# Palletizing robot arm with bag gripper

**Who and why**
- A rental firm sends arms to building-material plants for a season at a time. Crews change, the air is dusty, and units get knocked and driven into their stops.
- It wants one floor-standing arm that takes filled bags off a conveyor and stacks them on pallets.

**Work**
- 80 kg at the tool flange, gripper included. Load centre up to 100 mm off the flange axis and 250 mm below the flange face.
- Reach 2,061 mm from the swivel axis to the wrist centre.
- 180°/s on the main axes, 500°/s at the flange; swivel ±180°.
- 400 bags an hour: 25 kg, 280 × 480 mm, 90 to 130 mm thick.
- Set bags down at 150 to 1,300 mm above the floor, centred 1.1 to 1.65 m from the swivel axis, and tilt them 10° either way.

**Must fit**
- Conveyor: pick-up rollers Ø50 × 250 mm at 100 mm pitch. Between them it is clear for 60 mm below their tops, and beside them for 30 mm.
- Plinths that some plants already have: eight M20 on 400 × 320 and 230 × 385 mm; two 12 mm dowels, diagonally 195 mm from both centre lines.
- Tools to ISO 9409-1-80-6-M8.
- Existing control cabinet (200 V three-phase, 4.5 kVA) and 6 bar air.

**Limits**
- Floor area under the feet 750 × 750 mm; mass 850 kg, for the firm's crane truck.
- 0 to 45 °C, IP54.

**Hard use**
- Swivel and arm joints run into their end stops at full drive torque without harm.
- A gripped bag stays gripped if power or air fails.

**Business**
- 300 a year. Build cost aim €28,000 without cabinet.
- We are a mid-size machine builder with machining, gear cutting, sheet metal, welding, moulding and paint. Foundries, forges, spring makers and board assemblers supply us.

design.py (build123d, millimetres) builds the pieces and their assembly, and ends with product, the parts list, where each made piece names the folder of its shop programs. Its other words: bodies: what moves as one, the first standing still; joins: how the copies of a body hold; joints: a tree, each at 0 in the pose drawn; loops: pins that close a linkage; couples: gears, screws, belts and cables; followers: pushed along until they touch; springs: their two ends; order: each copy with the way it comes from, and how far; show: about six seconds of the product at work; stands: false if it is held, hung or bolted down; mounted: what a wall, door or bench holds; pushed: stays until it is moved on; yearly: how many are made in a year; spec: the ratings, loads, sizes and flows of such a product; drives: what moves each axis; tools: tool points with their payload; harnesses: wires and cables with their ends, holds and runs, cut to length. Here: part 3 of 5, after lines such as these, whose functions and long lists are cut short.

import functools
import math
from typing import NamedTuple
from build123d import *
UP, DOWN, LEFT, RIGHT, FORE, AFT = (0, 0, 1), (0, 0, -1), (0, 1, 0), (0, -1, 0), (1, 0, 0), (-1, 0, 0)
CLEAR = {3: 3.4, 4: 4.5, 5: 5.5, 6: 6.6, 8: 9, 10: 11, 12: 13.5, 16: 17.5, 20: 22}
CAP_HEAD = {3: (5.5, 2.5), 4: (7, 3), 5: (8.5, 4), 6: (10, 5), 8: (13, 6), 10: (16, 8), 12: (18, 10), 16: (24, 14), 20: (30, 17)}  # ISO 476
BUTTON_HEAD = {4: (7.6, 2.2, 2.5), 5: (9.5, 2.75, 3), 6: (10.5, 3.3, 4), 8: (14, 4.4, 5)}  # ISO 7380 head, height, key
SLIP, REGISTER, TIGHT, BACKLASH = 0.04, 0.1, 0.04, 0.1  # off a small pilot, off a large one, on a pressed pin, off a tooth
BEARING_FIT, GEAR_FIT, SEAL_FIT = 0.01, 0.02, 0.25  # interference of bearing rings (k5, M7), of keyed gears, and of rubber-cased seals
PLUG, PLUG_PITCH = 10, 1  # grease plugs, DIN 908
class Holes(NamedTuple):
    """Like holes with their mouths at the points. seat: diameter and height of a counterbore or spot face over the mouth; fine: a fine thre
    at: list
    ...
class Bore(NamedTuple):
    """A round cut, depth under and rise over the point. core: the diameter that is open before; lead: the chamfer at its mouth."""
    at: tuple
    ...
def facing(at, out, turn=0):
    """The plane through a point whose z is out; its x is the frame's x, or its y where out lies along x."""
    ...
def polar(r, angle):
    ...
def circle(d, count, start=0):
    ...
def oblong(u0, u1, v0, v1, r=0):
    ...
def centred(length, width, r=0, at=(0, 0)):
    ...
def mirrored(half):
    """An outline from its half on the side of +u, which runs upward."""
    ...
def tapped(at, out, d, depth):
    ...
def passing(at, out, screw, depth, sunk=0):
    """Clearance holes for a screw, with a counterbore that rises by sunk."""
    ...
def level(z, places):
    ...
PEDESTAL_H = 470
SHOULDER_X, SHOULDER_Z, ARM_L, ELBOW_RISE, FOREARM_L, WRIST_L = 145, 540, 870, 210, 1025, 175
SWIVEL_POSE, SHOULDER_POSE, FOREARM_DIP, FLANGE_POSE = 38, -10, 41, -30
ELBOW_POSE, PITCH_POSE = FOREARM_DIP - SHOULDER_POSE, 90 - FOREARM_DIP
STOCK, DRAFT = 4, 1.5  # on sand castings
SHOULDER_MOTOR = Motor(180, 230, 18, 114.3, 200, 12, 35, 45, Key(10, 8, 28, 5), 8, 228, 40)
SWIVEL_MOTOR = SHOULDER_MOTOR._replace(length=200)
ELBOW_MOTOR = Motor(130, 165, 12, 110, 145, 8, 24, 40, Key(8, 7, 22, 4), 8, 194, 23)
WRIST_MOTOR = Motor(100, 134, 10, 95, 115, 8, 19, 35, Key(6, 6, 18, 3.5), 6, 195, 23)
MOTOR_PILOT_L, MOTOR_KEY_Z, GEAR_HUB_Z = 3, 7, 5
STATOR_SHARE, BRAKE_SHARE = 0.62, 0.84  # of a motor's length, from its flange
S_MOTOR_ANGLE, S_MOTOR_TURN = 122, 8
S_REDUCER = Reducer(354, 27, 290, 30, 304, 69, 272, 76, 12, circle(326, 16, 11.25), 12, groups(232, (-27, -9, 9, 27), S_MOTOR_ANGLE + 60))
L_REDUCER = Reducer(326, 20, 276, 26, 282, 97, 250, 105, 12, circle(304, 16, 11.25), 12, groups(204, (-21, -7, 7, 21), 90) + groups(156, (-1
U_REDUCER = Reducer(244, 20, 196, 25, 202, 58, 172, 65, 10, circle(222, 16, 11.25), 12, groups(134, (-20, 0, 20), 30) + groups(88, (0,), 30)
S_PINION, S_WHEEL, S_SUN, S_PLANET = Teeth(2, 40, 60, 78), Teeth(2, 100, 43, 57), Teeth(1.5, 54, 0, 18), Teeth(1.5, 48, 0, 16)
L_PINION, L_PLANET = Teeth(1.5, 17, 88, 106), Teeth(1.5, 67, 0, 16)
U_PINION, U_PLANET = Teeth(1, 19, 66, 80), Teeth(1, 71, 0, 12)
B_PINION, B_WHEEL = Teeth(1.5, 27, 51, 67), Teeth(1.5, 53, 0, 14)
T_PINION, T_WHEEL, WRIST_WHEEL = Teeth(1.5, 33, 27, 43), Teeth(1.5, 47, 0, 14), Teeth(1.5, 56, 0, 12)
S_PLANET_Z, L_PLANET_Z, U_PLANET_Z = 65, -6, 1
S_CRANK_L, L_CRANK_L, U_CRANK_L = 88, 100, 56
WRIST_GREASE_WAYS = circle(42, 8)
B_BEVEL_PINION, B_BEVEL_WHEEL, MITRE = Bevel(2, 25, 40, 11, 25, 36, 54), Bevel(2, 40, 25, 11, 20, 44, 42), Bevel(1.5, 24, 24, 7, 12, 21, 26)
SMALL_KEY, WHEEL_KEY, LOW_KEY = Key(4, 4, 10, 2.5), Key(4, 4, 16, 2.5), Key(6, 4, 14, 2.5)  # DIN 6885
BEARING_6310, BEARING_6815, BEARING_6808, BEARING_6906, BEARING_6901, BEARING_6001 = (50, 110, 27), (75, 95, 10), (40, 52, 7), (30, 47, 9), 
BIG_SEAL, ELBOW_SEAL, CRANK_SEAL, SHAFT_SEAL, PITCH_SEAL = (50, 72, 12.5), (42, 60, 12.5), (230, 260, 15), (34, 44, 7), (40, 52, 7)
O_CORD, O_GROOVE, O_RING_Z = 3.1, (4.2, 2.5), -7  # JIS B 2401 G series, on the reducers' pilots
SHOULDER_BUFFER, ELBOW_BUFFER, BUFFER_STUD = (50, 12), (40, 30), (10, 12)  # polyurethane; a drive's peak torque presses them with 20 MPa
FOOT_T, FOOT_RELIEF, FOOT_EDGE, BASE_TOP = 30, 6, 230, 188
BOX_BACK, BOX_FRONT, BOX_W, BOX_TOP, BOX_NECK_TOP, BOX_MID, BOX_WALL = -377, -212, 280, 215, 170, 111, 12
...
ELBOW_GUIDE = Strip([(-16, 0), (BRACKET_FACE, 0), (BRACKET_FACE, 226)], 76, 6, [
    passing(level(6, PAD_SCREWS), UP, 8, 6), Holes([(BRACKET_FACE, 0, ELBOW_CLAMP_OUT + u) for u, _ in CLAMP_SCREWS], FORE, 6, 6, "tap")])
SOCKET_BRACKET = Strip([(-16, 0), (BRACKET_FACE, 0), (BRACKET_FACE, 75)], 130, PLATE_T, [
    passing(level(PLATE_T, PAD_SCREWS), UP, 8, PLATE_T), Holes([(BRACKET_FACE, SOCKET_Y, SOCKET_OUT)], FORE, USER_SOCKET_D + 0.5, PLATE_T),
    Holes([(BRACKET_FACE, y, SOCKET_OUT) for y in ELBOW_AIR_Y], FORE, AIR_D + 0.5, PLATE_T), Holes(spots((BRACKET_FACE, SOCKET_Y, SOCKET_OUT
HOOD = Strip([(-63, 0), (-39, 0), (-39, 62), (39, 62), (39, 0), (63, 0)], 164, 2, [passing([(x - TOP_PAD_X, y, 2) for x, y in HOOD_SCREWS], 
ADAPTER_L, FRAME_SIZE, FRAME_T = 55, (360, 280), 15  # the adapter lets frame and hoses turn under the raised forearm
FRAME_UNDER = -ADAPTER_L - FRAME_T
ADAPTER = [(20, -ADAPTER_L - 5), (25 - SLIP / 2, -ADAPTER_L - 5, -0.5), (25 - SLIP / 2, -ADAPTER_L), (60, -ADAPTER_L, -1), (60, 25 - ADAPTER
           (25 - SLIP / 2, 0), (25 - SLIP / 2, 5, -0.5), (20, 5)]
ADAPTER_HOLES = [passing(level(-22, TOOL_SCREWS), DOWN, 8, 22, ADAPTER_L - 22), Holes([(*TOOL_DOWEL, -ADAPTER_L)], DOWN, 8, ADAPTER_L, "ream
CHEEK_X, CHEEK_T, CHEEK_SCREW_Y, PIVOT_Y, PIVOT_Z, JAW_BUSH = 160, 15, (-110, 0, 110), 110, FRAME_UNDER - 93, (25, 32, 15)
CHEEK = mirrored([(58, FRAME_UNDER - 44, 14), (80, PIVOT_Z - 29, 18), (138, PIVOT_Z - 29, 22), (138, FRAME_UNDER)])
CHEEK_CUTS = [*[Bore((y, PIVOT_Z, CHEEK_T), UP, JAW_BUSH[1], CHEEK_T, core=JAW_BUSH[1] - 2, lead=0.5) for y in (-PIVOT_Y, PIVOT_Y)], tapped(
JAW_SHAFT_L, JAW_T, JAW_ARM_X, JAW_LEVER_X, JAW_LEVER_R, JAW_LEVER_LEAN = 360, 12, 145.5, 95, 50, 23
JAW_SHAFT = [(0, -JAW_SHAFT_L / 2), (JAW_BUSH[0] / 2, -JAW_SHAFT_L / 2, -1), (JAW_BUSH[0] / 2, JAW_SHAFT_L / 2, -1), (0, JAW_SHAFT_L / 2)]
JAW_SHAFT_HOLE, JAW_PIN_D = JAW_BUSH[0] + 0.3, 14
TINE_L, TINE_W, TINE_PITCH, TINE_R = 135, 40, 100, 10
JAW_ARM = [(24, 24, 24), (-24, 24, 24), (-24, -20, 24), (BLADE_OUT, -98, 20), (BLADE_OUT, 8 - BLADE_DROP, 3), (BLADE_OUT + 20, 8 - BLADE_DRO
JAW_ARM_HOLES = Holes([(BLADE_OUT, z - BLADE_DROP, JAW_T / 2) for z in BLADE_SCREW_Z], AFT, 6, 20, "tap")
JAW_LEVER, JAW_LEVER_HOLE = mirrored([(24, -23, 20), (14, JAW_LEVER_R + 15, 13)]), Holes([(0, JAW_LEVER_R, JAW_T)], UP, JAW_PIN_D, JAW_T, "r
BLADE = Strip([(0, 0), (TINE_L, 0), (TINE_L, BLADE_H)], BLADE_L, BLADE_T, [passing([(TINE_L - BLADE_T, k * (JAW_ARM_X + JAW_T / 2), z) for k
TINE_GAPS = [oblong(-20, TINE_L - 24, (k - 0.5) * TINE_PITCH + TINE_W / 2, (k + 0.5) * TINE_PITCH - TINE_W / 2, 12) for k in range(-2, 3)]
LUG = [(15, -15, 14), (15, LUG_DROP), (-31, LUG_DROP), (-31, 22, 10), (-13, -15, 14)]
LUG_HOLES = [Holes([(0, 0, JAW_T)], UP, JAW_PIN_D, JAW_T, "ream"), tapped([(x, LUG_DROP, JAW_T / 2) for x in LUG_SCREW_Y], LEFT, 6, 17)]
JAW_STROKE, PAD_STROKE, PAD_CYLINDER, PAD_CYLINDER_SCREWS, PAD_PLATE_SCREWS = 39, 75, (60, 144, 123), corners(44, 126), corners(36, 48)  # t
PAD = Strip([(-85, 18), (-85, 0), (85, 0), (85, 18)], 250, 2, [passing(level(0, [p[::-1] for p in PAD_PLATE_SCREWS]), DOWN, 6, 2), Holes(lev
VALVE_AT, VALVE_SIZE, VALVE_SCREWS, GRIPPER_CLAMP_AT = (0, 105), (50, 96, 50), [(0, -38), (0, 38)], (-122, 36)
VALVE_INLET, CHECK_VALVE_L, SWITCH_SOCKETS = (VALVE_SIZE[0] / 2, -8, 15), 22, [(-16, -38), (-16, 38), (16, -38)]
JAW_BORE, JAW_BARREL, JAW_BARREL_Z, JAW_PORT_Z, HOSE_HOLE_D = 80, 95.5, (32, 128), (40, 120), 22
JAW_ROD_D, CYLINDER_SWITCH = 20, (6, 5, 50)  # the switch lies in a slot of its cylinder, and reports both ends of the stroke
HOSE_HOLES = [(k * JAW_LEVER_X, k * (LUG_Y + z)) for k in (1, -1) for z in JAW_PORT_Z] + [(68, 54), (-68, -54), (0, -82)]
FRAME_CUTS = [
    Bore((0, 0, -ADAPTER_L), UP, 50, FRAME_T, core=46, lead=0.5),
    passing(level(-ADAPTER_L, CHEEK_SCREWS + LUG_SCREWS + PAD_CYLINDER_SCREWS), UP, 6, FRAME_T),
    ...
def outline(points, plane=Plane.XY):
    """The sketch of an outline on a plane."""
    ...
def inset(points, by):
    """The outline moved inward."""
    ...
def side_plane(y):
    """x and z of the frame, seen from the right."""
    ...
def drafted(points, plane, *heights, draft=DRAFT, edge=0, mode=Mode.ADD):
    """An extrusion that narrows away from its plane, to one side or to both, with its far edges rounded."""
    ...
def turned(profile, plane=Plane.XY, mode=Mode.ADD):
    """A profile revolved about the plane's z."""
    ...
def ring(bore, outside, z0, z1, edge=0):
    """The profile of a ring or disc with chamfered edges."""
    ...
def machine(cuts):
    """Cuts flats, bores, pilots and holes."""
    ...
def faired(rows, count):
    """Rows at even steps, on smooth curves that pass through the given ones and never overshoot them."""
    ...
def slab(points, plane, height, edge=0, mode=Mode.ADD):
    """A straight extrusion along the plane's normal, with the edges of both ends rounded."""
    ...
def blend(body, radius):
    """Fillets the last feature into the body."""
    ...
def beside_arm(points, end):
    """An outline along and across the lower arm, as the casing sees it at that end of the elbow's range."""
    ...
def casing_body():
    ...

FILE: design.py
@functools.cache
def casing_core():
    with BuildPart() as core:
        turned(GEAR_ROOM, facing(on_forearm(0), FORE, 45))
        Box(800, 2 * GEAR_ROOM_HALF_W, 800, mode=Mode.INTERSECT)
        # The gear room's core lies on a print at the neck, and on one behind the motors' seats, which it passes through.
        for y in (-WRIST_MOTOR_Y, WRIST_MOTOR_Y):
            turned(ring(0, PINION_HOLE_D - 2 * STOCK, GEAR_CASE_BACK - 10, GEAR_CASE_BACK + 30), facing(on_forearm(0, y), FORE))
        drafted(GEAR_ROOM_PRINT, side_plane(0), 95, -95, draft=1.2)
        turned(ELBOW_CORE, facing((0, 0, 0), LEFT))
        drafted(WEB_POCKET, side_plane(CASING_WEB_Y[1]), CASING_WEB_Y[1] - WEB_POCKET_Y, -WEB_BLEND)
        drafted(beside_arm(EAR_POCKET, 0), side_plane(0), EAR_POCKET_DEPTH)
    return core.part


def make_elbow_casing():
    with BuildPart() as casing:
        add(casing_body())
        add(casing_core(), mode=Mode.SUBTRACT)
        machine(CASING_CUTS)
    return casing.part


def forearm_section(x, right, left, half_height):
    with BuildSketch(Plane.YZ.offset(x), mode=Mode.PRIVATE) as section:
        with BuildLine():
            Spline([((left + right) / 2 + u * (left - right) / 2, v * half_height) for u, v in circle(2, 16, -45)], periodic=True)
        make_face()
    return section.sketch.face()


@functools.cache
def forearm_body():
    with BuildPart() as body:
        loft([forearm_section(*row) for row in faired(FOREARM_ROWS, 24)])
        turned(ring(0, 2 * FOREARM_FLANGE_R, FOREARM_ROOT - STOCK, FOREARM_ROOT + FOREARM_FLANGE_T, 2), facing((0, 0, 0), FORE))
        for turn in (0, 90, 180, 270):
            slab(FOREARM_RIB, Plane.XY.rotated((turn, 0, 0)).offset(-FOREARM_RIB_W / 2), FOREARM_RIB_W, edge=5)
        turned(PITCH_HEAD, facing((0, 0, 0), LEFT, 90))
        blend(body, 3)
        for x in MOUNT_PAD_X:
            loft([outline(oblong(x - 48, x + 48, -41, 41, 30), Plane.XY.offset(22)), outline(oblong(x - 9, x + 9, -34, 34, 8), Plane.XY.offset(MOUNT_PAD_Z + STOCK))])
            blend(body, 10)
        turned(FOREARM_COLLAR, facing((MOUNT_PAD_X[1], 0, 0), FORE, 90))
    return body.part


@functools.cache
def forearm_core():
    with BuildPart() as core:
        turned(FOREARM_ROOM, facing((0, 0, 0), FORE, 45))
        turned(PITCH_ROOM, facing((0, 0, 0), LEFT, 90))
    return core.part


def make_forearm():
    with BuildPart() as forearm:
        add(forearm_body())
        add(forearm_core(), mode=Mode.SUBTRACT)
        machine(FOREARM_CUTS)
    return forearm.part


@functools.cache
def wrist_casting():
    with BuildPart() as body:
        outer, inner = WRIST_RING_Y[0] - STOCK, WRIST_RING_Y[1]
        turned([(0, outer), (WRIST_RING_R, outer), (WRIST_RING_R + 0.7, inner), (0, inner)], facing((0, 0, 0), LEFT, 90))
        drafted(mirrored(WRIST_CHEEK), side_plane(inner), inner - outer)
        drafted(mirrored(WRIST_BRIDGE), side_plane(inner), -44, draft=1, edge=4)
        drafted(mirrored(WRIST_ROOF), side_plane(-36), -36 - SIDE_CASE_Y[0] - 18, draft=1, edge=12)
        drafted(mirrored(SIDE_CASE), side_plane(SIDE_CASE_Y[0]), SIDE_CASE_Y[0] - SIDE_CASE_Y[1] - STOCK, draft=1)
        turned(ring(0, WRIST_RING_BORE - 2 * STOCK, outer, inner), facing((0, 0, 0), LEFT), Mode.SUBTRACT)
        turned(WRIST_ROOM, mode=Mode.SUBTRACT)
        room = SIDE_ROOM_D / 2 - STOCK
        for z in (0, -WRIST_CENTRES):
            turned([(0, SIDE_FLOOR + STOCK), (room - 3, SIDE_FLOOR + STOCK, 4), (room - 1.5, 100), (0, 100)], facing((0, 0, z), LEFT), Mode.SUBTRACT)
    return body.part


def make_wrist_body():
    with BuildPart() as wrist:
        add(wrist_casting())
        machine([*WRIST_CUTS, WRIST_MARK])
    return wrist.part


# ================================================================ teeth, keyways, grooves and sheet
def flank(module, count, r):
    """Half the angle of an involute tooth at a radius, in degrees."""
    pressure = math.radians(20)
    roll = math.acos(min(module * count / 2 * math.cos(pressure) / r, 1))
    return math.degrees((math.pi / 2 - BACKLASH / module) / count + math.tan(pressure) - pressure - math.tan(roll) + roll)


def hobbed(teeth):
    """Cuts spur teeth, the first of them on +x."""
    root, top = teeth.r - 1.25 * teeth.module, teeth.tip + 0.05
    start = max(root, teeth.r * math.cos(math.radians(20)))
    side = [(r, flank(teeth.module, teeth.count, r)) for r in (start, 0.6 * start + 0.4 * top, top)]
    edges = []
    for k in range(teeth.count):
        middle, pitch = k * 360 / teeth.count, 360 / teeth.count
        up, down = ([polar(r, middle + way * a) for r, a in side] for way in (-1, 1))
        gap = [down[0], polar(root, middle + side[0][1]), polar(root, middle + pitch - side[0][1]), polar(start, middle + pitch - side[0][1])]
        edges += [Edge.make_three_point_arc(*up), Edge.make_line(up[2], down[2]), Edge.make_three_point_arc(*down[::-1])]
        edges += [Edge.make_line(a, b) for a, b in zip(gap, gap[1:]) if math.dist(a, b) > 1e-6]
    extrude(Plane.XY.offset(teeth.z0) * Face(Wire.make_circle(top + 1), [Wire(edges)]), teeth.z1 - teeth.z0, dir=UP, mode=Mode.SUBTRACT)


def keyway_reach(bore, key):
    return bore / 2 + key.height - key.sunk + 0.3


def keyway(bore, key, z0, z1):
    """A hub's keyway, on +x."""
    slab(oblong(0, keyway_reach(bore, key), -key.width / 2, key.width / 2), Plane.XY.offset(z0), z1 - z0, mode=Mode.SUBTRACT)


def key_outline(key):
    return oblong(-key.width / 2, key.width / 2, -key.length / 2, key.length / 2, key.width / 2)


def keyseat(d, key, z):
    """A shaft's key seat, on +x."""
    slab(key_outline(key), facing((d / 2 - key.sunk, 0, z), FORE), key.height, mode=Mode.SUBTRACT)


def groove(d, z0, z1):
    turned(ring(d, d + 20, z0, z1), mode=Mode.SUBTRACT)


def disc(d, at=(0, 0)):
    return centred(d, d, d / 2, at)


def shifted(places, by):
    return [(u + by[0], v + by[1]) for u, v in places]


def plate(shape, t, holes=(), windows=(), cuts=()):
    """A flat piece on z = 0. holes: (diameter, places)."""
    with BuildPart() as flat:
        slab(shape, Plane.XY, t)
        for window in windows:
            slab(window, Plane.XY, t, mode=Mode.SUBTRACT)
        for d, places in holes:
            with Locations(*level(t, places)):
                Hole(d / 2)
        machine(cuts)
    return flat.part


def bend_radius(t):
    return t if t < 3 else 1.5 * t


def bent(strip, windows=()):
    """A strip with its bends, holes, and windows in its first leg."""
    path, t = [complex(*p) for p in strip.path], strip.t
    ways = [(b - a) / abs(b - a) for a, b in zip(path, path[1:])]
    under, over = [], []
    for at, coming, going in zip(path, ways[:1] + ways, ways + ways[-1:]):
        turn, top = ((going / coming).imag > 0.01) - ((going / coming).imag < -0.01), at + 1j * t * (coming + going) / (1 + (going / coming).real)
        under.append((at.real, at.imag, abs(turn) * (bend_radius(t) + t * (turn > 0))))
        over.append((top.real, top.imag, abs(turn) * (bend_radius(t) + t * (turn < 0))))
    with BuildPart() as sheet:
        slab(under + over[::-1], side_plane(strip.width / 2), strip.width)
        for window in windows:
            slab(window, Plane.XY, t, mode=Mode.SUBTRACT)
        machine(strip.holes)
    return sheet.part


def lathed(profile, cuts=(), grooves=()):
    with BuildPart() as piece:
        turned(profile)
        for sizes in grooves:
            groove(*sizes)
        machine(cuts)
    return piece.part


# ================================================================ pedestal
def box_section(width, height, length):
    slab(centred(width, height, LEG_R), Plane.XY, length)
    slab(inset(centred(width, height, LEG_R), LEG_WALL), Plane.XY, length, mode=Mode.SUBTRACT)


def make_pedestal_leg():
    with BuildPart() as leg:
        box_section(LEG, LEG, LEG_L)
    return leg.part


def rail_vent(height):
    return Holes([(0, -height / 2, RAIL_L / 2)], RIGHT, RAIL_VENT, LEG_WALL)


def make_upper_rail(height=UPPER_RAIL_H):
    with BuildPart() as rail:
        box_section(RAIL_W, height, RAIL_L)
        machine([rail_vent(height)])
    return rail.part


def make_lower_rail():
    return make_upper_rail(LOWER_RAIL_H)


FOOT_PLATE_HOLES = [(ANCHOR_D + 2, ANCHORS), (LEG_VENT, [((LEG_SPAN - FOOT_PLATE_SPAN) / 2,) * 2])]


def make_foot_plate():
    return plate(centred(FOOT_PLATE, FOOT_PLATE, 8), FOOT_PLATE_T, FOOT_PLATE_HOLES)


def make_pedestal_top():
    with BuildPart() as top:
        slab(centred(PEDESTAL_TOP, PEDESTAL_TOP, 25), Plane.XY.offset(-PEDESTAL_TOP_T), PEDESTAL_TOP_T)
        Hole(PEDESTAL_HOLE / 2)
        machine(PEDESTAL_CUTS)
    return top.part


# ================================================================ covers and stops of the base
BOTTOM_HOLES = [(CLEAR[5], BOTTOM_SCREWS)]
PLATE_HOLES = [(CLEAR[6], PLATE_SCREWS), (USER_SOCKET_D + 0.5, [USER_SOCKET_AT]), (AIR_D + 0.5, [*AIR_AT, BUS_GLAND_AT])]
STANDOFF_HOLES = Holes(level(PLATE_T, shifted(BOARD_HOLES, BOARD_AT)), UP, STANDOFF[0], PLATE_T)
BONDING_THREADS = Holes(level(PLATE_T, BONDING_SCREWS), UP, 6, PLATE_T, "tap")
SPARE_THREADS = Holes(level(PLATE_T, SPARE_SCREWS), UP, 4, PLATE_T, "tap")
PLATE_WINDOWS = [centred(*MAIN_WINDOW, 3, MAIN_SOCKET_AT), centred(PORT_WINDOW, PORT_WINDOW, 4, PORT_AT)]
PLATE_THREADS = Holes(level(PLATE_T, shifted(MAIN_SCREWS, MAIN_SOCKET_AT) + shifted(USER_SCREWS, USER_SOCKET_AT) + shifted(PORT_SCREWS, PORT_AT)), UP, 4, PLATE_T, "tap")


def make_bottom_cover():
    return plate(disc(BOTTOM_D - 4), BOTTOM_T, BOTTOM_HOLES)


def make_connector_plate():
    return plate(centred(*PLATE_SIZE, 4), PLATE_T, PLATE_HOLES, PLATE_WINDOWS, [PLATE_THREADS, SPARE_THREADS, BONDING_THREADS, STANDOFF_HOLES])


def make_port_cover():
    return plate(centred(PORT_SIZE, PORT_SIZE, 4), PLATE_T, [(CLEAR[4], PORT_SCREWS)])


def make_battery_board():
    return plate(centred(*BOARD_SIZE), BOARD_T, [(3.2, BOARD_HOLES), (2.6, shifted(CELL_PEGS, CELL_AT))])


def make_stop_lever():
    return plate(LEVER, LEVER_T, [(LEVER_HOLE, [(0, 0)])])


def make_stop_collar():
    return lathed(STOP_COLLAR)


def make_stop_dog():
    return lathed(STOP_DOG)


# ================================================================ gears, shafts and their carriers
def make_centre_gear():
    with BuildPart() as gear:
        turned(CENTRE_GEAR)
        groove(*CENTRE_NECK)
        hobbed(S_SUN)
        hobbed(S_WHEEL)
    return gear.part


def make_guard_tube():
    return lathed(GUARD_TUBE, grooves=[GUARD_WAIST, *GUARD_GROOVES])


def make_swivel_motor_plate():
    with BuildPart() as adapter:
        turned(S_PLATE)
        Box(SWIVEL_MOTOR.side, SWIVEL_MOTOR.side, 200, mode=Mode.INTERSECT)
        machine([S_PLATE_HOLES])
    return adapter.part

def make_elbow_motor_plate():
    return lathed(U_PLATE, U_PLATE_HOLES)


def keyway_end(motor):
    return MOTOR_KEY_Z + motor.key.length + 1


def keyway_relief(motor):
    """The groove in a pinion's bore, into which the single-tooth broach and its chips run out."""
    return 2 * keyway_reach(motor.shaft_d, motor.key) + 1.6, keyway_end(motor), keyway_end(motor) + 4


def pinion(profile, motor, teeth, *grooves):
    with BuildPart() as gear:
        turned(profile)
        for sizes in grooves:
            groove(*sizes)
        turned(ring(0, *keyway_relief(motor)), mode=Mode.SUBTRACT)
        keyway(motor.shaft_d, motor.key, GEAR_HUB_Z, keyway_end(motor))
        hobbed(teeth)
    return gear.part


def make_swivel_input_gear():
    return pinion(S_INPUT, SWIVEL_MOTOR, S_PINION, S_CIRCLIP)


def make_shoulder_input_gear():
    return pinion(L_INPUT, SHOULDER_MOTOR, L_PINION, L_NECK)


def make_elbow_input_gear():
    return pinion(U_INPUT, ELBOW_MOTOR, U_PINION, U_NECK)


def make_pitch_pinion():
    return pinion(B_INPUT, WRIST_MOTOR, B_PINION)


def make_turn_pinion():
    return pinion(T_INPUT, WRIST_MOTOR, T_PINION)


def keyed_wheel(profile, teeth, bore, key, cuts=()):
    with BuildPart() as gear:
        turned(profile)
        keyway(bore, key, 0, WHEEL_HUB_L)
        machine(cuts)
        hobbed(teeth)
    return gear.part


def make_pitch_wheel():
    return keyed_wheel(PITCH_WHEEL, B_WHEEL, BEARING_6906[0], LOW_KEY)


def make_turn_wheel():
    return keyed_wheel(TURN_WHEEL, T_WHEEL, MITRE.bore, WHEEL_KEY)


def make_cross_wheel():
    return keyed_wheel(CROSS_WHEEL, WRIST_WHEEL, MITRE.bore, WHEEL_KEY, [CROSS_WHEEL_HOLES])


TUBE_SEATS = [(BEARING_6906[0], LOW_KEY, TUBE_KEYS[0]), (B_BEVEL_PINION.bore, LOW_KEY, TUBE_KEYS[1])]
BAR_SEATS = [(MITRE.bore, WHEEL_KEY, BAR_KEYS[0]), (MITRE.bore, SMALL_KEY, BAR_KEYS[1])]
CROSS_SEATS = [(MITRE.bore, WHEEL_KEY, CROSS_KEYS[1]), (MITRE.bore, SMALL_KEY, CROSS_KEYS[0])]


def keyed_shaft(profile, circlip, seats):
    with BuildPart() as shaft:
        turned(profile)
        groove(*circlip)
        for seat in seats:
            keyseat(*seat)
    return shaft.part


def make_pitch_shaft():
    return keyed_shaft(PITCH_TUBE, TUBE_CIRCLIP, TUBE_SEATS)


def make_turn_shaft():
    return keyed_shaft(TURN_BAR, BAR_CIRCLIP, BAR_SEATS)


def make_seal_ring():
    return lathed(SEAL_RING)


def make_cross_shaft():
    return keyed_shaft(CROSS_SHAFT, CROSS_CIRCLIP, CROSS_SEATS)


def make_forearm_neck():
    with BuildPart() as neck:
        turned(FOREARM_NECK)
        groove(*NECK_GROOVE)
        machine([*NECK_HOLES, NECK_THREADS])
    return neck.part


def make_cartridge():
    return lathed(CARTRIDGE, [CARTRIDGE_HOLES])


def make_pitch_cover():
    return lathed(PITCH_COVER, PITCH_COVER_HOLES)


def make_side_cover():
    with BuildPart() as cover:
        slab(SIDE_COVER, Plane.XY, SIDE_COVER_T)
        fillet(cover.edges().group_by(Axis.Z)[-1], SIDE_COVER_EDGE)
        machine(SIDE_COVER_HOLES)
    return cover.part


def make_tool_flange():
    return lathed(TOOL_FLANGE, FLANGE_CUTS)


# ================================================================ balancer
def make_crank_disc():
    with BuildPart() as crank:
        pin = facing((-CRANK_R, 0, 0), UP)
        turned(CRANK_DISC)
        turned(CRANK_PIN, pin)
        turned(ring(CRANK_CIRCLIP[0], CRANK_COLLAR[0], *CRANK_CIRCLIP[1:]), pin, Mode.SUBTRACT)
        machine([CRANK_DISC_HOLES])
    return crank.part


def make_balancer_rod():
    return plate(BALANCER_ROD, ROD_T, cuts=ROD_BORES + ROD_GREASE)


def make_balancer_clevis():
    width, depth = CLEVIS_SLOT
    with BuildPart() as clevis:
        turned(CLEVIS)
        slab(centred(width, 60), Plane.XY.offset(CLEVIS[-1][1] - depth), depth, mode=Mode.SUBTRACT)
        machine([CLEVIS_HOLE])
    return clevis.part


def make_piston_pin():
    return lathed(PISTON_PIN)


def make_balancer_piston():
    return lathed(PISTON, PISTON_HOLES, PISTON_GROOVES)


def make_spring_plate():
    return lathed(SPRING_PLATE)


def fitted_length(spring):
    return BALANCER_FRONT - SPRING_PLATE_Z - spring.on_plate - PISTON_X - spring.on_piston


def make_balancer_spring(spring=OUTER_SPRING):
    return lathed(ring(spring.outside - 2 * spring.wire, spring.outside, 0, fitted_length(spring)))


def make_inner_balancer_spring():
    return make_balancer_spring(INNER_SPRING)


def make_balancer_tube():
    with BuildPart() as tube:
        turned(ring(BALANCER_BORE, BALANCER_D, 0, BALANCER_L))
        turned(ring(0, *CAN_GROOVE), mode=Mode.SUBTRACT)
        machine(TUBE_HOLES)
    return tube.part


def make_balancer_cap():
    return lathed(BALANCER_CAP, [JACK_THREAD])


# ================================================================ cable guides
OUTRIGGER_HOLES = [(CLEAR[8], OUTRIGGER_SCREWS)]


def make_outrigger():
    return plate(OUTRIGGER, OUTRIGGER_T, OUTRIGGER_HOLES, cuts=[OUTRIGGER_THREADS])


def make_guide_plate():
    return bent(GUIDE_PLATE)


def make_elbow_guide():
    return bent(ELBOW_GUIDE)


def make_socket_bracket():
    return bent(SOCKET_BRACKET)


def make_cable_hood():
    return bent(HOOD)


# ================================================================ gripper
def make_gripper_adapter():
    return lathed(ADAPTER, ADAPTER_HOLES)


def make_gripper_frame():
    with BuildPart() as frame:
        slab(centred(*FRAME_SIZE, 6), Plane.XY.offset(FRAME_UNDER), FRAME_T)
        with Locations(*level(-ADAPTER_L, HOSE_HOLES)):
            Hole(HOSE_HOLE_D / 2)
        machine(FRAME_CUTS)
    return frame.part


def make_gripper_cheek():
    return plate(CHEEK, CHEEK_T, cuts=CHEEK_CUTS)


def make_jaw_shaft():
    return lathed(JAW_SHAFT)


def make_jaw_arm():
    return plate(JAW_ARM, JAW_T, [(JAW_SHAFT_HOLE, [(0, 0)])], cuts=[JAW_ARM_HOLES])


def make_jaw_lever():
    return plate(JAW_LEVER, JAW_T, [(JAW_SHAFT_HOLE, [(0, 0)])], cuts=[JAW_LEVER_HOLE])


def make_jaw_blade():
    with BuildPart() as blade:
        add(bent(BLADE, TINE_GAPS))
        fillet(blade.edges().filter_by(Axis.Z).group_by(Axis.X)[0], TINE_R)
    return blade.part


def make_cylinder_lug():
    return plate(LUG, JAW_T, cuts=LUG_HOLES)


def make_top_pad():
    return bent(PAD)


# ================================================================ bought parts
def hexagon(across):
    return circle(across / math.cos(math.radians(30)), 6)


def shank(d, length):
    return [(0, -length), (d / 2, -length, -min(0.12 * d, 0.6)), (d / 2, 0)]


@functools.cache
def cap_screw(d, length):
    head, key = CAP_HEAD[d]
    with BuildPart() as screw:
        turned([*shank(d, length), (head / 2, 0), (head / 2, d, -0.09 * d), (0, d)])
        slab(hexagon(key), Plane.XY.offset(0.45 * d), d, mode=Mode.SUBTRACT)
    return screw.part


@functools.cache
def button_screw(d, length):
    head, height, key = BUTTON_HEAD[d]
    with BuildPart() as screw:
        turned([*shank(d, length), (head / 2, 0), (head / 2, 0.3 * height), (0.28 * head, height, 0.25 * d), (0, height)])
        slab(hexagon(key), Plane.XY.offset(0.4 * height), d, mode=Mode.SUBTRACT)
    return screw.part


def hex_bolt(d, length):
    with BuildPart() as bolt:
        slab(hexagon(1.5 * d), Plane.XY, 0.625 * d)
        turned(ring(0, 1.75 * d, 0, 0.625 * d, 0.11 * d), mode=Mode.INTERSECT)
        turned([*shank(d, length), (0, 0)])
    return bolt.part


@functools.cache
def nut(d, across, height):
    with BuildPart() as piece:
        slab(hexagon(across), Plane.XY, height)
        turned(ring(d, 1.17 * across, 0, height, 0.05 * d), mode=Mode.INTERSECT)
    return piece.part


def anchor():
    """What stands out of the floor: stud, washer and nut."""
    with BuildPart() as stud:
        turned([(0, 0), (ANCHOR_D / 2, 0), (ANCHOR_D / 2, FOOT_PLATE_T), (15, FOOT_PLATE_T), (15, FOOT_PLATE_T + 3), (ANCHOR_D / 2, FOOT_PLATE_T + 3), (ANCHOR_D / 2, 38, -1), (0, 38)])
        slab(hexagon(24), Plane.XY.offset(FOOT_PLATE_T + 3), 14)
    return stud.part


@functools.cache
def sleeve(bore, outside, width, edge=0):
    return lathed(ring(bore, outside, 0, width, edge))


def dowel(d, length):
    return sleeve(0, d, length, 0.8)


def diamond_pin(d, length):
    """Its lower half is pressed in; its upper half is relieved toward x, so that it locates along y only."""
    press, half = (d + TIGHT) / 2, length / 2
    with BuildPart() as pin:
        turned([(0, -half), (press, -half, -0.8), (press, -0.5), (d / 2, -0.5), (d / 2, half, -0.8), (0, half)])
        for side in (-1, 1):
            slab([(side * x * d, y * d) for x, y in ((0.08, -0.55), (0.6, -0.55), (0.6, 0.55), (0.08, 0.55), (0.38, 0))], Plane.XY, length, mode=Mode.SUBTRACT)
    return pin.part


def liner(bore, outside, width):
    """A bush or drawn-cup needle bearing before it is pressed in. Its seat closes the bore by as much as it is tight, which leaves the running play."""
    return sleeve(bore + SLIP + 2 * TIGHT, outside + 2 * TIGHT, width, 0.3)


@functools.cache
def parallel_key(key):
    with BuildPart() as piece:
        slab(key_outline(key), facing((0, 0, 0), FORE), key.height)
    return piece.part


def split_ring(bore, outside, t, gap):
    with BuildPart() as piece:
        turned(ring(bore, outside, 0, t))
        slab(oblong(-outside, 0, -gap / 2, gap / 2), Plane.XY, t, mode=Mode.SUBTRACT)
    return piece.part


@functools.cache
def circlip(d, t):
    """DIN 471, by its groove."""
    return split_ring(d, 1.17 * d + 2, t, 0.12 * d)


def needle_ring(race, outside, width):
    """The outer ring of a machined needle bearing with its needles; grease enters by its groove and hole."""
    return lathed(ring(race + SLIP + TIGHT, outside + TIGHT, 0, width, 0.3), [Holes([(0, outside / 2, width / 2)], LEFT, 2, outside - race)], [(outside - 1.5, width / 2 - 1.5, width / 2 + 1.5)])


def flush_nipple():
    with BuildPart() as nipple:
        turned([*shank(6, 6.5), (0, 0)])
        slab(hexagon(7), Plane.XY, 3)
        Hole(1)
    return nipple.part


def set_screw(d, length):
    with BuildPart() as screw:
        turned([*shank(d, length), (0, 0)])
        slab(hexagon(d / 2), Plane.XY.offset(-0.4 * d), d, mode=Mode.SUBTRACT)
    return screw.part


@functools.cache
def inner_ring(bore, outside, width):
    land = bore + 0.32 * (outside - bore)
    return lathed(ring(bore - BEARING_FIT, land, 0, width, 0.3), grooves=[(land - 0.16 * width, 0.3 * width, 0.7 * width)])


@functools.cache
def outer_ring(bore, outside, width):
    """With the row of balls and its shields."""
    row, race, r = bore / 2 + 0.16 * (outside - bore) + 0.05, outside / 2 - 0.14 * (outside - bore), (outside + BEARING_FIT) / 2
    balls = [(row - sunk * width, width / 2 + side * (0.2 * width - 0.02)) for sunk, side in ((0, 1), (0.08, 1), (0.08, -1), (0, -1))]  # they run in the inner ring's groove
    return lathed([(row, 0.3), (race, 0.3), (race, 0), (r, 0, -0.3), (r, width, -0.3), (race, width), (race, width - 0.3), (row, width - 0.3), *balls])


@functools.cache
def lip_seal(bore, outside, width):
    r, rim = bore / 2, (outside + SEAL_FIT) / 2
    return lathed([(r + 1, 0), (rim, 0, -0.4), (rim, width, -0.4), (rim - 1.5, width), (rim - 1.5, 1.5), (r + 2.2, 1.5), (r + 2.2, width - 1), (r, width - 1), (r, width - 3)])


@functools.cache
def grease_plug():
    with BuildPart() as plug:
        turned([*shank(PLUG, 8), (7, 0), (7, 3, -0.5), (0, 3)])
        slab(hexagon(5), Plane.XY.offset(-2), 5, mode=Mode.SUBTRACT)
    return plug.part


def buffer(d, height):
    return lathed([*shank(*BUFFER_STUD), (d / 2, 0), (d / 2, height, 3), (0, height)])


def harness_seal():
    r = (GUARD_TUBE_BORE + 2 * SEAL_FIT) / 2
    return lathed([(BUNDLE_D / 2, -20), (r, -20, -2), (r, 0), (GUARD_R, 0), (GUARD_R, 3, 1), (BUNDLE_D / 2, 3)])


def core_plug():
    r = CORE_HOLE_D / 2
    return lathed([(0, -14), (r - 1, -14), (r + 1, -11), (r + 1, -ARM_WALL - 0.3), (r, -ARM_WALL - 0.3), (r, 0), (r + 3, 0), (r + 3, 2.5, 2), (0, 2.5)])


def octagon(across):
    return [(*p, 0.06 * across) for p in circle(across / math.cos(math.radians(22.5)), 8, 22.5)]


def power_socket(motor):
    """The mouth of the socket for windings and brake."""
    return 0.48 * motor.side + (15 if motor.plug > 23 else 20), 0, -0.48 * motor.length


def encoder_socket(motor):
    return 0.3 * motor.side + 16, 0, -(1 + BRAKE_SHARE) / 2 * motor.length


def socket(at, d, length):
    turned([(0, -length), (d / 2, -length), (d / 2, 0), (d / 2 - 1.5, 0), (d / 2 - 1.5, -3), (0, -3)], facing(at, FORE))


@functools.cache
def motor_stator(motor):
    back, across = -STATOR_SHARE * motor.length, 0.96 * motor.side
    with BuildPart() as stator:
        slab(centred(motor.side, motor.side), Plane.XY.offset(-motor.flange_t), motor.flange_t)
        Cylinder(motor.corner_d / 2, 100, mode=Mode.INTERSECT)
        machine([passing(level(0, circle(motor.screw_circle, 4, 45)), UP, motor.screw, motor.flange_t)])
        turned(ring(0, motor.pilot_d - SLIP, -1, MOTOR_PILOT_L, 0.5))
        # end shields, and the laminated pack between them
        slab(octagon(across - 4), Plane.XY.offset(back), -back - motor.flange_t)
        for z in (back, -motor.flange_t - 14):
            slab(octagon(across), Plane.XY.offset(z), 14)
        slab(centred(motor.plug + 11, motor.plug + 11, 4), facing(power_socket(motor), FORE).offset(-24), 10)
        socket(power_socket(motor), motor.plug, 16)
        turned(ring(0, 0.52 * motor.side + 1, back + 14, -motor.flange_t - 8), mode=Mode.SUBTRACT)
        Hole((motor.shaft_d + 0.06) / 2)
    return stator.part


@functools.cache
def motor_brake(motor):
    front, back = -STATOR_SHARE * motor.length, -BRAKE_SHARE * motor.length
    with BuildPart() as brake:
        drafted(octagon(0.94 * motor.side), Plane.XY.offset(front), back - front, draft=2, edge=5)
        turned(ring(0, 0.6 * motor.side + 2, front - 12, front), mode=Mode.SUBTRACT)
        Hole(motor.shaft_d / 2 + 1)
    return brake.part


@functools.cache
def motor_encoder(motor):
    front, r = -BRAKE_SHARE * motor.length, 0.3 * motor.side
    with BuildPart() as encoder:
        turned([(0, -motor.length), (r - 1, -motor.length, 5), (r, front), (r - 4, front), (r - 5, front - 16), (0, front - 16)])
        socket(encoder_socket(motor), 17, 19)
    return encoder.part


@functools.cache
def motor_rotor(motor):
    r, key, brake, encoder = motor.shaft_d / 2, motor.key, -STATOR_SHARE * motor.length, -BRAKE_SHARE * motor.length
    with BuildPart() as rotor:
        turned(ring(0, motor.shaft_d, encoder - 10, motor.shaft_l, 0.5))
        # magnets, brake disc and code disc
        for d, z0, z1 in ((0.52 * motor.side, brake + 16, -motor.flange_t - 10), (0.6 * motor.side, brake - 9, brake - 4), (0.42 * motor.side, encoder - 8, encoder - 6)):
            turned(ring(0, d, z0, z1))
        slab(key_outline(key), facing((r - key.sunk, 0, MOTOR_KEY_Z + key.length / 2), FORE), key.height)
        machine([tapped([(0, 0, motor.shaft_l)], UP, motor.end_screw, 22)])
    return rotor.part


def output_seal_width(reducer):
    return 8 if reducer.carrier_d > 150 else 5


def main_bearing_places(reducer):
    """The two angular contact bearings: bore, outside, width, and where they stand."""
    width = round(reducer.carrier_d / 15) if reducer.carrier_d > 150 else 7
    return (reducer.carrier_d - 16, reducer.carrier_d + 1 if reducer.carrier_d > 150 else reducer.carrier_d - 8, width), (1 - reducer.pilot_l + 9, reducer.body_l - output_seal_width(reducer) - width - 2)


def main_bearing(reducer):
    (bore, outside, width), _ = main_bearing_places(reducer)
    return sleeve(bore + 0.1, outside, width, 0.5)


def output_seal(reducer):
    """The lip seal between a reducer's case and its carrier."""
    (waist, bore, _), _ = main_bearing_places(reducer)
    return lip_seal(waist + 4 * (reducer.carrier_d > 150), bore, output_seal_width(reducer))


def reducer_case(reducer):
    (_, bore, width), (low, high) = main_bearing_places(reducer)
    pilot, flange, body = (reducer.pilot_d - SLIP) / 2, reducer.flange_d / 2, reducer.body_d / 2
    pins = bore / 2 - (4 if reducer.carrier_d > 150 else 3)
    back = [(bore / 2, -reducer.pilot_l)] if reducer.carrier_d > 150 else [(bore / 2, low - 2), (15, low - 2), (15, -reducer.pilot_l)]
    with BuildPart() as case:
        turned([*back, (pilot, -reducer.pilot_l, -0.5), (pilot, 0), (flange, 0, -0.5), (flange, reducer.flange_t, -1), (body, reducer.flange_t), (body, reducer.body_l, -1),
                (bore / 2, reducer.body_l), (bore / 2, high), (pins, high), (pins, low + width), (bore / 2, low + width)])
        if reducer.carrier_d < 150:
            machine([Holes(level(-reducer.pilot_l, WRIST_GREASE_WAYS), DOWN, 8, reducer.pilot_l + low)])
        if reducer.pilot_l > 20:
            groove(reducer.pilot_d - 2 * O_GROOVE[1], O_RING_Z - O_GROOVE[0] / 2, O_RING_Z + O_GROOVE[0] / 2)
        machine([passing(level(reducer.flange_t, reducer.case_screws), UP, reducer.case_screw, reducer.flange_t)])
    return case.part


def cord_ring(bore, cord):
    with BuildPart() as seal:
        Torus((bore + cord) / 2, cord / 2)
    return seal.part


def o_ring(reducer):
    return cord_ring(reducer.pilot_d - 2 * O_GROOVE[1], O_CORD)


def crank_places(sun, planet, start):
    return circle(2 * (sun.r + planet.r), 3, start)


def carrier_blank(reducer, back, bore, sealed_back=False):
    (waist, _, width), (low, high) = main_bearing_places(reducer)
    r, land = (reducer.carrier_d - SLIP) / 2, waist / 2 + 2
    rear = land if sealed_back else r
    turned([(bore / 2, back), (rear, back, -0.5), (rear, low - 0.05), (waist / 2, low - 0.05), (waist / 2, high + width + 0.05), (land, high + width + 0.05),
            (land, reducer.body_l + 1), (r, reducer.body_l + 1), (r, reducer.face, -0.5), (bore / 2, reducer.face)])


def crank_rooms(places, planet, z, length, way=UP):
    r = crank_journal(planet) / 2
    for place in places:
        turned([(0, -2), (planet.tip + 2, -2), (planet.tip + 2, planet.z1 + 2), (r + 0.03, planet.z1 + 2), (r + 0.03, 0.4 * length), (r + 6, 0.4 * length), (r + 6, 0.84 * length),
                (r + 0.03, 0.84 * length), (r + 0.03, length + 0.1), (0, length + 0.1)], facing((*place, z), way), Mode.SUBTRACT)


def crank_outlets(reducer, places, planet, z, length):
    """The cranks' bores are open at the output face."""
    d = crank_journal(planet)
    return [Holes(level(reducer.face, places), UP, d + 14, reducer.face - z - length),
            *[Holes(level(reducer.face, shifted(circle(d + 2, 2), place)), UP, 8, reducer.face - z - planet.z1) for place in places]]


def crank_journal(planet):
    return round(0.5 * planet.r)

def crankshaft(planet, length):
    """A reducer's spur gear on its shaft with two eccentrics."""
    with BuildPart() as crank:
        turned(ring(0, 2 * planet.tip, 0, planet.z1))
        hobbed(planet)
        turned(ring(0, crank_journal(planet), 0, length))
        for x, middle in ((1.5, 0.52), (-1.5, 0.72)):
            with Locations((x, 0, middle * length)):
                Cylinder(crank_journal(planet) / 2 + 4, 0.2 * length)
    return crank.part


S_CRANKS, L_CRANKS, U_CRANKS = crank_places(S_SUN, S_PLANET, S_MOTOR_ANGLE), crank_places(L_PINION, L_PLANET, 30), crank_places(U_PINION, U_PLANET, 90)
S_CARRIER_HOLES = passing(level(S_REDUCER.face - 33, S_REDUCER.carrier_screws), DOWN, 12, 33, S_REDUCER.face - 33 + S_REDUCER.pilot_l)


def swivel_carrier():
    """Its grease way ends in the room under the cranks."""
    floor, outward = S_PLANET_Z - S_CRANK_L - 3, (*polar(1, S_INLET_ANGLE), 0)
    with BuildPart() as carrier:
        carrier_blank(S_REDUCER, -S_REDUCER.pilot_l, GUARD_TUBE_D + 0.2, sealed_back=True)
        crank_rooms(S_CRANKS, S_PLANET, S_PLANET_Z, S_CRANK_L, DOWN)
        machine([Bore((0, 0, S_REDUCER.face), UP, 2 * S_SUN.tip + 6, 31), S_CARRIER_HOLES])
        turned(ring(104, 202, floor, floor + 3), mode=Mode.SUBTRACT)
        machine([Holes([(*S_INLET, S_REDUCER.face)], UP, 8, S_REDUCER.face - floor), Holes([(*S_INLET, floor + 3.2)], outward, 6, 34)])
        for x, y in S_CRANKS:
            machine([Holes(level(S_PLANET_Z, shifted(circle(crank_journal(S_PLANET) + 2, 2), (x, y))), UP, 8, S_CRANK_L + 1), Holes([(x, y, 19)], tuple(Vector(-x, -y).normalized()), 12, 60)])
    return carrier.part


def shoulder_carrier():
    seat = SHOULDER_FACE - CRANK_DISC_Y
    with BuildPart() as carrier:
        carrier_blank(L_REDUCER, seat - 3, 44)
        crank_rooms(L_CRANKS, L_PLANET, L_PLANET_Z, L_CRANK_L)
        machine([Bore((0, 0, seat - 3), DOWN, CRANK_SEAL[0], 3), tapped(level(seat, CRANK_SCREWS), DOWN, 10, 22),
                 tapped(level(L_REDUCER.face, L_REDUCER.carrier_screws), UP, 12, 23), *crank_outlets(L_REDUCER, L_CRANKS, L_PLANET, L_PLANET_Z, L_CRANK_L)])
    return carrier.part


def elbow_carrier():
    with BuildPart() as carrier:
        carrier_blank(U_REDUCER, -U_REDUCER.pilot_l - 2, 30)
        crank_rooms(U_CRANKS, U_PLANET, U_PLANET_Z, U_CRANK_L)
        machine([Bore((0, 0, -U_REDUCER.pilot_l - 2), DOWN, 48, 14), tapped(level(U_REDUCER.face, U_REDUCER.carrier_screws), UP, 12, 23),
                 *crank_outlets(U_REDUCER, U_CRANKS, U_PLANET, U_PLANET_Z, U_CRANK_L)])
    return carrier.part


def wrist_carrier(reducer, vented=False):
    """Grease from the bevel gears passes the case's back and fills it; a vented one lets it out through its middle."""
    (waist, _, _), (low, _) = main_bearing_places(reducer)
    r = (reducer.carrier_d - SLIP) / 2
    with BuildPart() as carrier:
        turned([(0, 12), (14.03, 12), (14.03, low - 1), (waist / 2, low - 1), (waist / 2, reducer.body_l + 1), (r, reducer.body_l + 1), (r, reducer.face, -0.5), (0, reducer.face)])
        machine([Holes(level(reducer.face, reducer.carrier_screws), UP, 6, 10.5, "tap"), Holes(level(low - 1, WRIST_GREASE_WAYS), DOWN, 8, 19 - low)])
        turned(ring(0, 56, 13, 18), mode=Mode.SUBTRACT)
        if vented:
            Hole(5)
    return carrier.part


def wrist_input(seat, gear, key, key_z):
    """A wrist reducer's input shaft, with the apex of its bevel gear as the origin."""
    with BuildPart() as shaft:
        turned([(0, gear.back / 2), (gear.bore / 2, gear.back / 2, -0.5), (gear.bore / 2, gear.back), (14, gear.back), (14, seat + 11.9), (0, seat + 11.9)])
        slab(key_outline(key), facing((gear.bore / 2 - key.sunk, 0, key_z), FORE), key.height)
    return shaft.part


@functools.cache
def bevel_gear(gear, key):
    cone = math.atan2(gear.count, gear.mate)
    reach, virtual, module = gear.module * math.hypot(gear.count, gear.mate) / 2, gear.count / math.cos(cone), gear.module
    toe, pitch_r = 1 - gear.face / reach, module * virtual / 2

    def heel(height, share=1):
        return share * (reach * math.sin(cone) + height * math.cos(cone)), share * (reach * math.cos(cone) - height * math.sin(cone))

    side = [polar(pitch_r + h * module, 180 / virtual - flank(module, virtual, pitch_r + h * module)) for h in (-1.25, -0.5, 0, 0.55, 1.15)]
    gap = [(u - pitch_r, v) for u, v in side] + [(u - pitch_r, -v) for u, v in side[::-1]]
    sections = [Wire.make_polygon([(heel(h, share)[0], v * share, heel(h, share)[1]) for h, v in gap]) for share in (toe - 0.05, 1.05)]
    dish, rim, seat = heel(-1.5 * module, toe), heel(-1.8 * module), (gear.bore - GEAR_FIT) / 2
    with BuildPart() as bevel:
        turned([(seat, dish[1]), dish, heel(module, toe), heel(module), rim, (gear.hub / 2, rim[1]), (gear.hub / 2, gear.back), (seat, gear.back)])
        with PolarLocations(0, gear.count, 180 / gear.count):
            add(Solid.make_loft(sections, ruled=True), mode=Mode.SUBTRACT)
        keyway(gear.bore, key, 0, gear.back)
    return bevel.part


@functools.cache
def block_clamp(size, bore, rise, span, screw, seat):
    """DIN 3015 clamp; the bundle runs along y."""
    length, width, height = size
    with BuildPart() as clamp:
        slab([(-length / 2, 0), (length / 2, 0), (length / 2, height, 6), (-length / 2, height, 6)], side_plane(width / 2), width)
        machine([Holes([(0, width / 2, rise)], LEFT, bore, width), passing([(x, 0, seat) for x in (-span / 2, span / 2)], UP, screw, seat, height - seat)])
    return clamp.part


def base_clamp():
    """Screwed from below, into steel inserts."""
    length, width, height = CLAMP_SIZE
    with BuildPart() as clamp:
        slab([(-length / 2, 0), (length / 2, 0), (length / 2, height, 6), (-length / 2, height, 6)], side_plane(width / 2), width)
        machine([Holes([(0, width / 2, CLAMP_RISE)], LEFT, BUNDLE_D, width), passing(level(0, CLAMP_SCREWS), DOWN, 6, CLAMP_INSERT_Z), Holes(level(0, CLAMP_SCREWS), DOWN, 6, height, "tap")])
    return clamp.part


def main_socket():
    with BuildPart() as housing:
        add(plate(centred(*MAIN_SOCKET, 5), PLATE_T, [(CLEAR[4], MAIN_SCREWS)]))
        slab(inset(centred(*MAIN_WINDOW, 4), 1), Plane.XY.offset(-14), 14)
        slab(centred(50, 82, 6), Plane.XY, 32)
        slab(centred(44, 76, 4), Plane.XY.offset(18), 14, mode=Mode.SUBTRACT)
        with Locations((0, 0, 22)):
            Cylinder(4, 66, rotation=(0, 90, 0))
        slab(centred(44, 76, 4), Plane.XY.offset(17), 15, mode=Mode.SUBTRACT)
    return housing.part


@functools.cache
def user_socket():
    with BuildPart() as housing:
        turned(ring(0, USER_FLANGE_D, 0, PLATE_T))
        slab(centred(math.dist(*USER_SCREWS) + 9, 9, 4.5), facing((0, 0, 0), UP, -45), PLATE_T)
        machine([passing(level(PLATE_T, USER_SCREWS), UP, 4, PLATE_T)])
        turned([(0, -12), (USER_SOCKET_D / 2, -12), (USER_SOCKET_D / 2, 18), (10, 18), (10, 16), (0, 16)])
    return housing.part


@functools.cache
def bulkhead():
    """Push-in bulkhead union, which seats on z = 0."""
    with BuildPart() as union:
        slab(hexagon(19), Plane.XY, 6)
        turned(ring(0, AIR_D, -16, 16, 0.5))
        Hole(2.5)
    return union.part


def cable_clip():
    """Self-adhesive; the cable runs along y."""
    with BuildPart() as clip:
        slab(centred(20, 20, 2), Plane.XY, 2)
        slab(oblong(-4.5, 4.5, 0, CLIP_RISE + 4.5, 2), side_plane(5), 10)
        machine([Holes([(0, 5, CLIP_RISE)], LEFT, CLIP_D, 10)])
    return clip.part


def zone_switch():
    with BuildPart() as switch:
        slab(oblong(-20, 20, -14, 30, 3), Plane.XY, 6)
        slab(oblong(-20, 20, 18, 58, 3), Plane.XY, 36, edge=2)
        machine([passing(level(6, SWITCH_SCREWS), UP, 5, 6)])
    return switch.part


def jaw_bush():
    bore, outside, width = JAW_BUSH
    return lathed([(bore / 2 + SLIP / 2 + TIGHT, -2), (outside / 2 + 3.5, -2), (outside / 2 + 3.5, 0), (outside / 2 + TIGHT, 0), (outside / 2 + TIGHT, width, -0.5), (bore / 2 + SLIP / 2 + TIGHT, width)])


FORK_W, FORK_SLOT, PIN_CLIP = 27, 14, (12, 23, 1.3)  # DIN 71752 G14 x 28, DIN 6799
PIN_CLIP_Z = FORK_W / 2 + 0.3


def clevis_pin():
    r, neck, groove_end = (JAW_PIN_D - 0.06) / 2, PIN_CLIP[0] / 2, PIN_CLIP_Z + PIN_CLIP[2] + 0.05
    return lathed([(0, -17.5), (10, -17.5, -0.5), (10, -FORK_W / 2), (r, -FORK_W / 2), (r, PIN_CLIP_Z), (neck, PIN_CLIP_Z), (neck, groove_end), (r, groove_end), (r, 18, -0.5), (0, 18)])


def e_clip():
    bore, outside, t = PIN_CLIP
    with BuildPart() as clip:
        turned(ring(bore, outside, 0, t))
        slab(oblong(0, outside, -5, 5), Plane.XY, t, mode=Mode.SUBTRACT)
    return clip.part


def fork(z, way, length):
    """A clevis about a pin along x."""
    plane = facing((0, 0, z), way)
    slab(centred(FORK_W, FORK_W, 2), plane.offset(-length), length + 16)
    slab(centred(FORK_SLOT, 30), plane.offset(-28), 45, mode=Mode.SUBTRACT)
    machine([Holes([(FORK_W / 2, 0, z)], FORE, JAW_PIN_D, FORK_W)])


JAW_PORTS, PAD_PORTS = [(0, -JAW_BARREL / 2, z) for z in JAW_PORT_Z], [(k * PAD_CYLINDER[0] / 2, k * 54, z) for k, z in ((1, -28), (-1, 14 - PAD_CYLINDER[2]))]
JAW_SWITCH_AT, PAD_SWITCH_AT = (-27, 2 - JAW_BARREL / 2, JAW_BARREL_Z[1]), (0, -2 - PAD_CYLINDER[1] / 2, -30)  # where their leads leave


def cylinder_switch(at):
    slab(centred(*CYLINDER_SWITCH[:2]), facing(at, DOWN), CYLINDER_SWITCH[2])


def jaw_cylinder():
    back, front = JAW_BARREL_Z
    with BuildPart() as barrel:
        slab(centred(JAW_BARREL, JAW_BARREL, 8), Plane.XY.offset(back), front - back)
        fork(0, DOWN, back)
        turned([(0, 92 - JAW_STROKE), (JAW_BORE / 2, 92 - JAW_STROKE), (JAW_BORE / 2, 105.1), (JAW_ROD_D / 2 + 0.03, 105.1), (JAW_ROD_D / 2 + 0.03, front), (0, front)], mode=Mode.SUBTRACT)
        cylinder_switch(JAW_SWITCH_AT)
    return barrel.part


def jaw_rod():
    with BuildPart() as rod:
        turned([(0, 93), (JAW_BORE / 2 - 0.05, 93), (JAW_BORE / 2 - 0.05, 105), (JAW_ROD_D / 2, 105), (JAW_ROD_D / 2, JAW_CYLINDER_L - 40), (0, JAW_CYLINDER_L - 40)])
        fork(JAW_CYLINDER_L, UP, 56)
    return rod.part


def pad_cylinder():
    length, width, height = PAD_CYLINDER
    with BuildPart() as block:
        slab(centred(length, width, 5), Plane.XY.offset(-height), height)
        turned([(0, -height), (8.03, -height), (8.03, -30.2 - PAD_STROKE), (20, -30.2 - PAD_STROKE), (20, -19.9), (0, -19.9)], mode=Mode.SUBTRACT)
        machine([Holes([(0, y, -height) for y in (-45, 45)], DOWN, 16.06, height - 4), tapped(level(0, PAD_CYLINDER_SCREWS), UP, 6, 17)])
        cylinder_switch(PAD_SWITCH_AT)
    return block.part


PAD_PLATE_Z = -PAD_CYLINDER[2] - 14


def pad_ram():
    with BuildPart() as ram:
        slab(centred(56, 130, 5), Plane.XY.offset(PAD_PLATE_Z), 12)
        turned([(0, PAD_PLATE_Z), (8, PAD_PLATE_Z), (8, -30), (19.95, -30), (19.95, -20), (0, -20)])
        for y in (-45, 45):
            turned(ring(0, 16, PAD_PLATE_Z, -8), facing((0, y, 0), UP))
        machine([Holes(level(PAD_PLATE_Z, PAD_PLATE_SCREWS), DOWN, 6, 12, "tap")])
    return ram.part


def valve_block():
    length, width, height = VALVE_SIZE
    with BuildPart() as block:
        slab(centred(length, width, 3), Plane.XY, 30)
        for y in (-19, 0, 19):
            slab(centred(length + 8, 17, 2, (0, y)), Plane.XY.offset(30), height - 30)
        machine([passing(level(18, VALVE_SCREWS), UP, 6, 18, 12), Holes([VALVE_INLET], FORE, PLUG, 10, "tap", fine=PLUG_PITCH)])
    return block.part


def check_valve():
    with BuildPart() as valve:
        turned([*shank(PLUG, 8), (7, 0), (7, CHECK_VALVE_L, -0.5), (0, CHECK_VALVE_L)])
        slab(hexagon(15), Plane.XY, 8)
        Hole(2.5)
    return valve.part


# ================================================================ frames of links and shafts
def on(frame, at, out=UP, turn=0):
    return frame * facing(at, out, turn).location


def flipped(frame):
    return on(frame, (0, 0, 0), DOWN)


def point(frame, at=(0, 0, 0)):
    return (frame * Pos(*at)).position


def way(frame, out=UP):
    return point(frame, out) - point(frame)


def meshed(frame, teeth, mate, mate_teeth, contact):
    """Turns a gear's frame until its teeth lie in the gaps of its mate. Gives it, and its turns for one of the mate's."""
    angles = [math.atan2(p.Y, p.X) for p in (Plane(f).to_local_coords(contact) for f in (frame, mate))]
    sense = math.copysign(1, way(frame).cross(contact - point(frame)).dot(way(mate).cross(contact - point(mate))))
    share = (angles[0] * teeth / math.tau - sense * angles[1] * mate_teeth / math.tau - 0.5) % 1
    return frame * Rot(0, 0, share * 360 / teeth), sense * mate_teeth / teeth


def spur_mesh(frame, teeth, mate, mate_teeth):
    apart = point(frame) - point(mate)
    return meshed(frame, teeth.count, mate, mate_teeth.count, point(mate) + (apart - way(mate) * apart.dot(way(mate))).normalized() * mate_teeth.r)


def bevel_mesh(frame, gear, mate):
    return meshed(frame, gear.count, mate, gear.mate, point(frame) + way(frame) * gear.mate + way(mate) * gear.count)


FLOOR = Location()
BASE = Pos(0, 0, PEDESTAL_H) * Rot(0, 0, 180)
HEAD = BASE * Rot(0, 0, SWIVEL_POSE)
ARM = HEAD * Pos(on_shoulder(0)) * Rot(0, SHOULDER_POSE, 0)
CASING = ARM * Pos(0, 0, ARM_L) * Rot(0, ELBOW_POSE, 0)
FOREARM = CASING * Pos(on_forearm(FOREARM_L))
WRIST = FOREARM * Rot(0, PITCH_POSE - 90, 0)
TOOL = WRIST * Pos(0, 0, -WRIST_L) * Rot(0, 0, FLANGE_POSE)
QUARTERS = [Rot(0, 0, 90 * k) for k in range(4)]
PANEL = on(BASE, (BOX_BACK, 0, BOX_MID), AFT, 180)
BOARD = on(PANEL, (*BOARD_AT, PLATE_T - STANDOFF[1]), DOWN)
LEVER_PIVOT, SWITCH = on(BASE, (LEVER_X, 0, LEVER_Z)), on(BASE, (0, SWITCH_Y, SWITCH_Z), LEFT, 180)

S_CASE, S_CARRIER, S_CENTRE = on(BASE, (0, 0, BASE_TOP)), on(HEAD, (0, 0, BASE_TOP)), on(HEAD, (0, 0, CENTRE_GEAR_Z))
S_ADAPTER = on(HEAD, (*S_MOTOR_AT, HEAD_SEATS + S_PLATE_T), DOWN, -S_MOTOR_TURN)
S_STATOR = S_ADAPTER * Rot(0, 0, -90)
S_ROTOR, S_ROTOR_TURNS = spur_mesh(S_ADAPTER, S_PINION, S_CENTRE, S_WHEEL)
S_PLANETS = [spur_mesh(on(S_CARRIER, (*p, S_PLANET_Z), DOWN), S_PLANET, S_CENTRE, S_SUN)[0] for p in S_CRANKS]

L_CASE, L_CARRIER, L_STATOR = on(HEAD, on_shoulder(SHOULDER_FACE), RIGHT), on(ARM, (0, SHOULDER_FACE, 0), RIGHT), on(HEAD, on_shoulder(SHOULDER_WALL), RIGHT, -90)
L_PLANETS = [spur_mesh(on(L_CARRIER, (*p, L_PLANET_Z)), L_PLANET, L_STATOR, L_PINION)[0] for p in L_CRANKS]
CRANK = on(ARM, (0, CRANK_DISC_Y, 0), LEFT)
CRANK_BACK, CRANK_DROP = polar(CRANK_R, -SHOULDER_POSE)
PISTON_X = SHOULDER_X - CRANK_BACK - math.sqrt(ROD_L ** 2 - CRANK_DROP ** 2) - CLEVIS_PIN_Z
PLUNGER, BALANCER = on(HEAD, on_balancer(PISTON_X), FORE), on(HEAD, on_balancer(BALANCER_FRONT), AFT)
ROD = on(HEAD, (SHOULDER_X - CRANK_BACK, HEAD_SPLIT + ROD_T / 2, SHOULDER_Z - CRANK_DROP), RIGHT, 90 - math.degrees(math.asin(CRANK_DROP / ROD_L)))

U_CASE, U_CARRIER = on(CASING, (0, ELBOW_FACE, 0), RIGHT), on(ARM, (0, ELBOW_FACE, ARM_L), RIGHT)
U_STATOR = on(CASING, (0, ELBOW_CUP_FLOOR + U_PLATE_T, 0), RIGHT)
U_PLANETS = [spur_mesh(on(U_CARRIER, (*p, U_PLANET_Z)), U_PLANET, U_STATOR, U_PINION)[0] for p in U_CRANKS]
NECK_SEAT, ALONG, ACROSS = on(CASING, on_forearm(GEAR_CASE_FRONT), FORE), on(FOREARM, (0, 0, 0), FORE), on(FOREARM, (0, 0, 0), LEFT)

B_CASE, B_CARRIER, B_COVER = on(FOREARM, (0, PITCH_FACE, 0), RIGHT), on(WRIST, (0, PITCH_FACE, 0), RIGHT), on(WRIST, (0, WRIST_RING_Y[0], 0), RIGHT)
B_IN = on(FOREARM, (0, 0, 0), RIGHT)
B_BEVEL, B_BEVEL_TURNS = bevel_mesh(flipped(ALONG), B_BEVEL_PINION, B_IN)
B_SHAFT = flipped(B_BEVEL)
WRIST_STATORS = [on(CASING, on_forearm(GEAR_CASE_BACK, y), FORE, 90) for y in (-WRIST_MOTOR_Y, WRIST_MOTOR_Y)]
B_ROTOR, B_ROTOR_TURNS = spur_mesh(WRIST_STATORS[0], B_PINION, B_SHAFT, B_WHEEL)

T_CASE, T_CARRIER = on(WRIST, (0, 0, WRIST_BOTTOM), DOWN), on(TOOL, (0, 0, WRIST_L + WRIST_BOTTOM), DOWN)
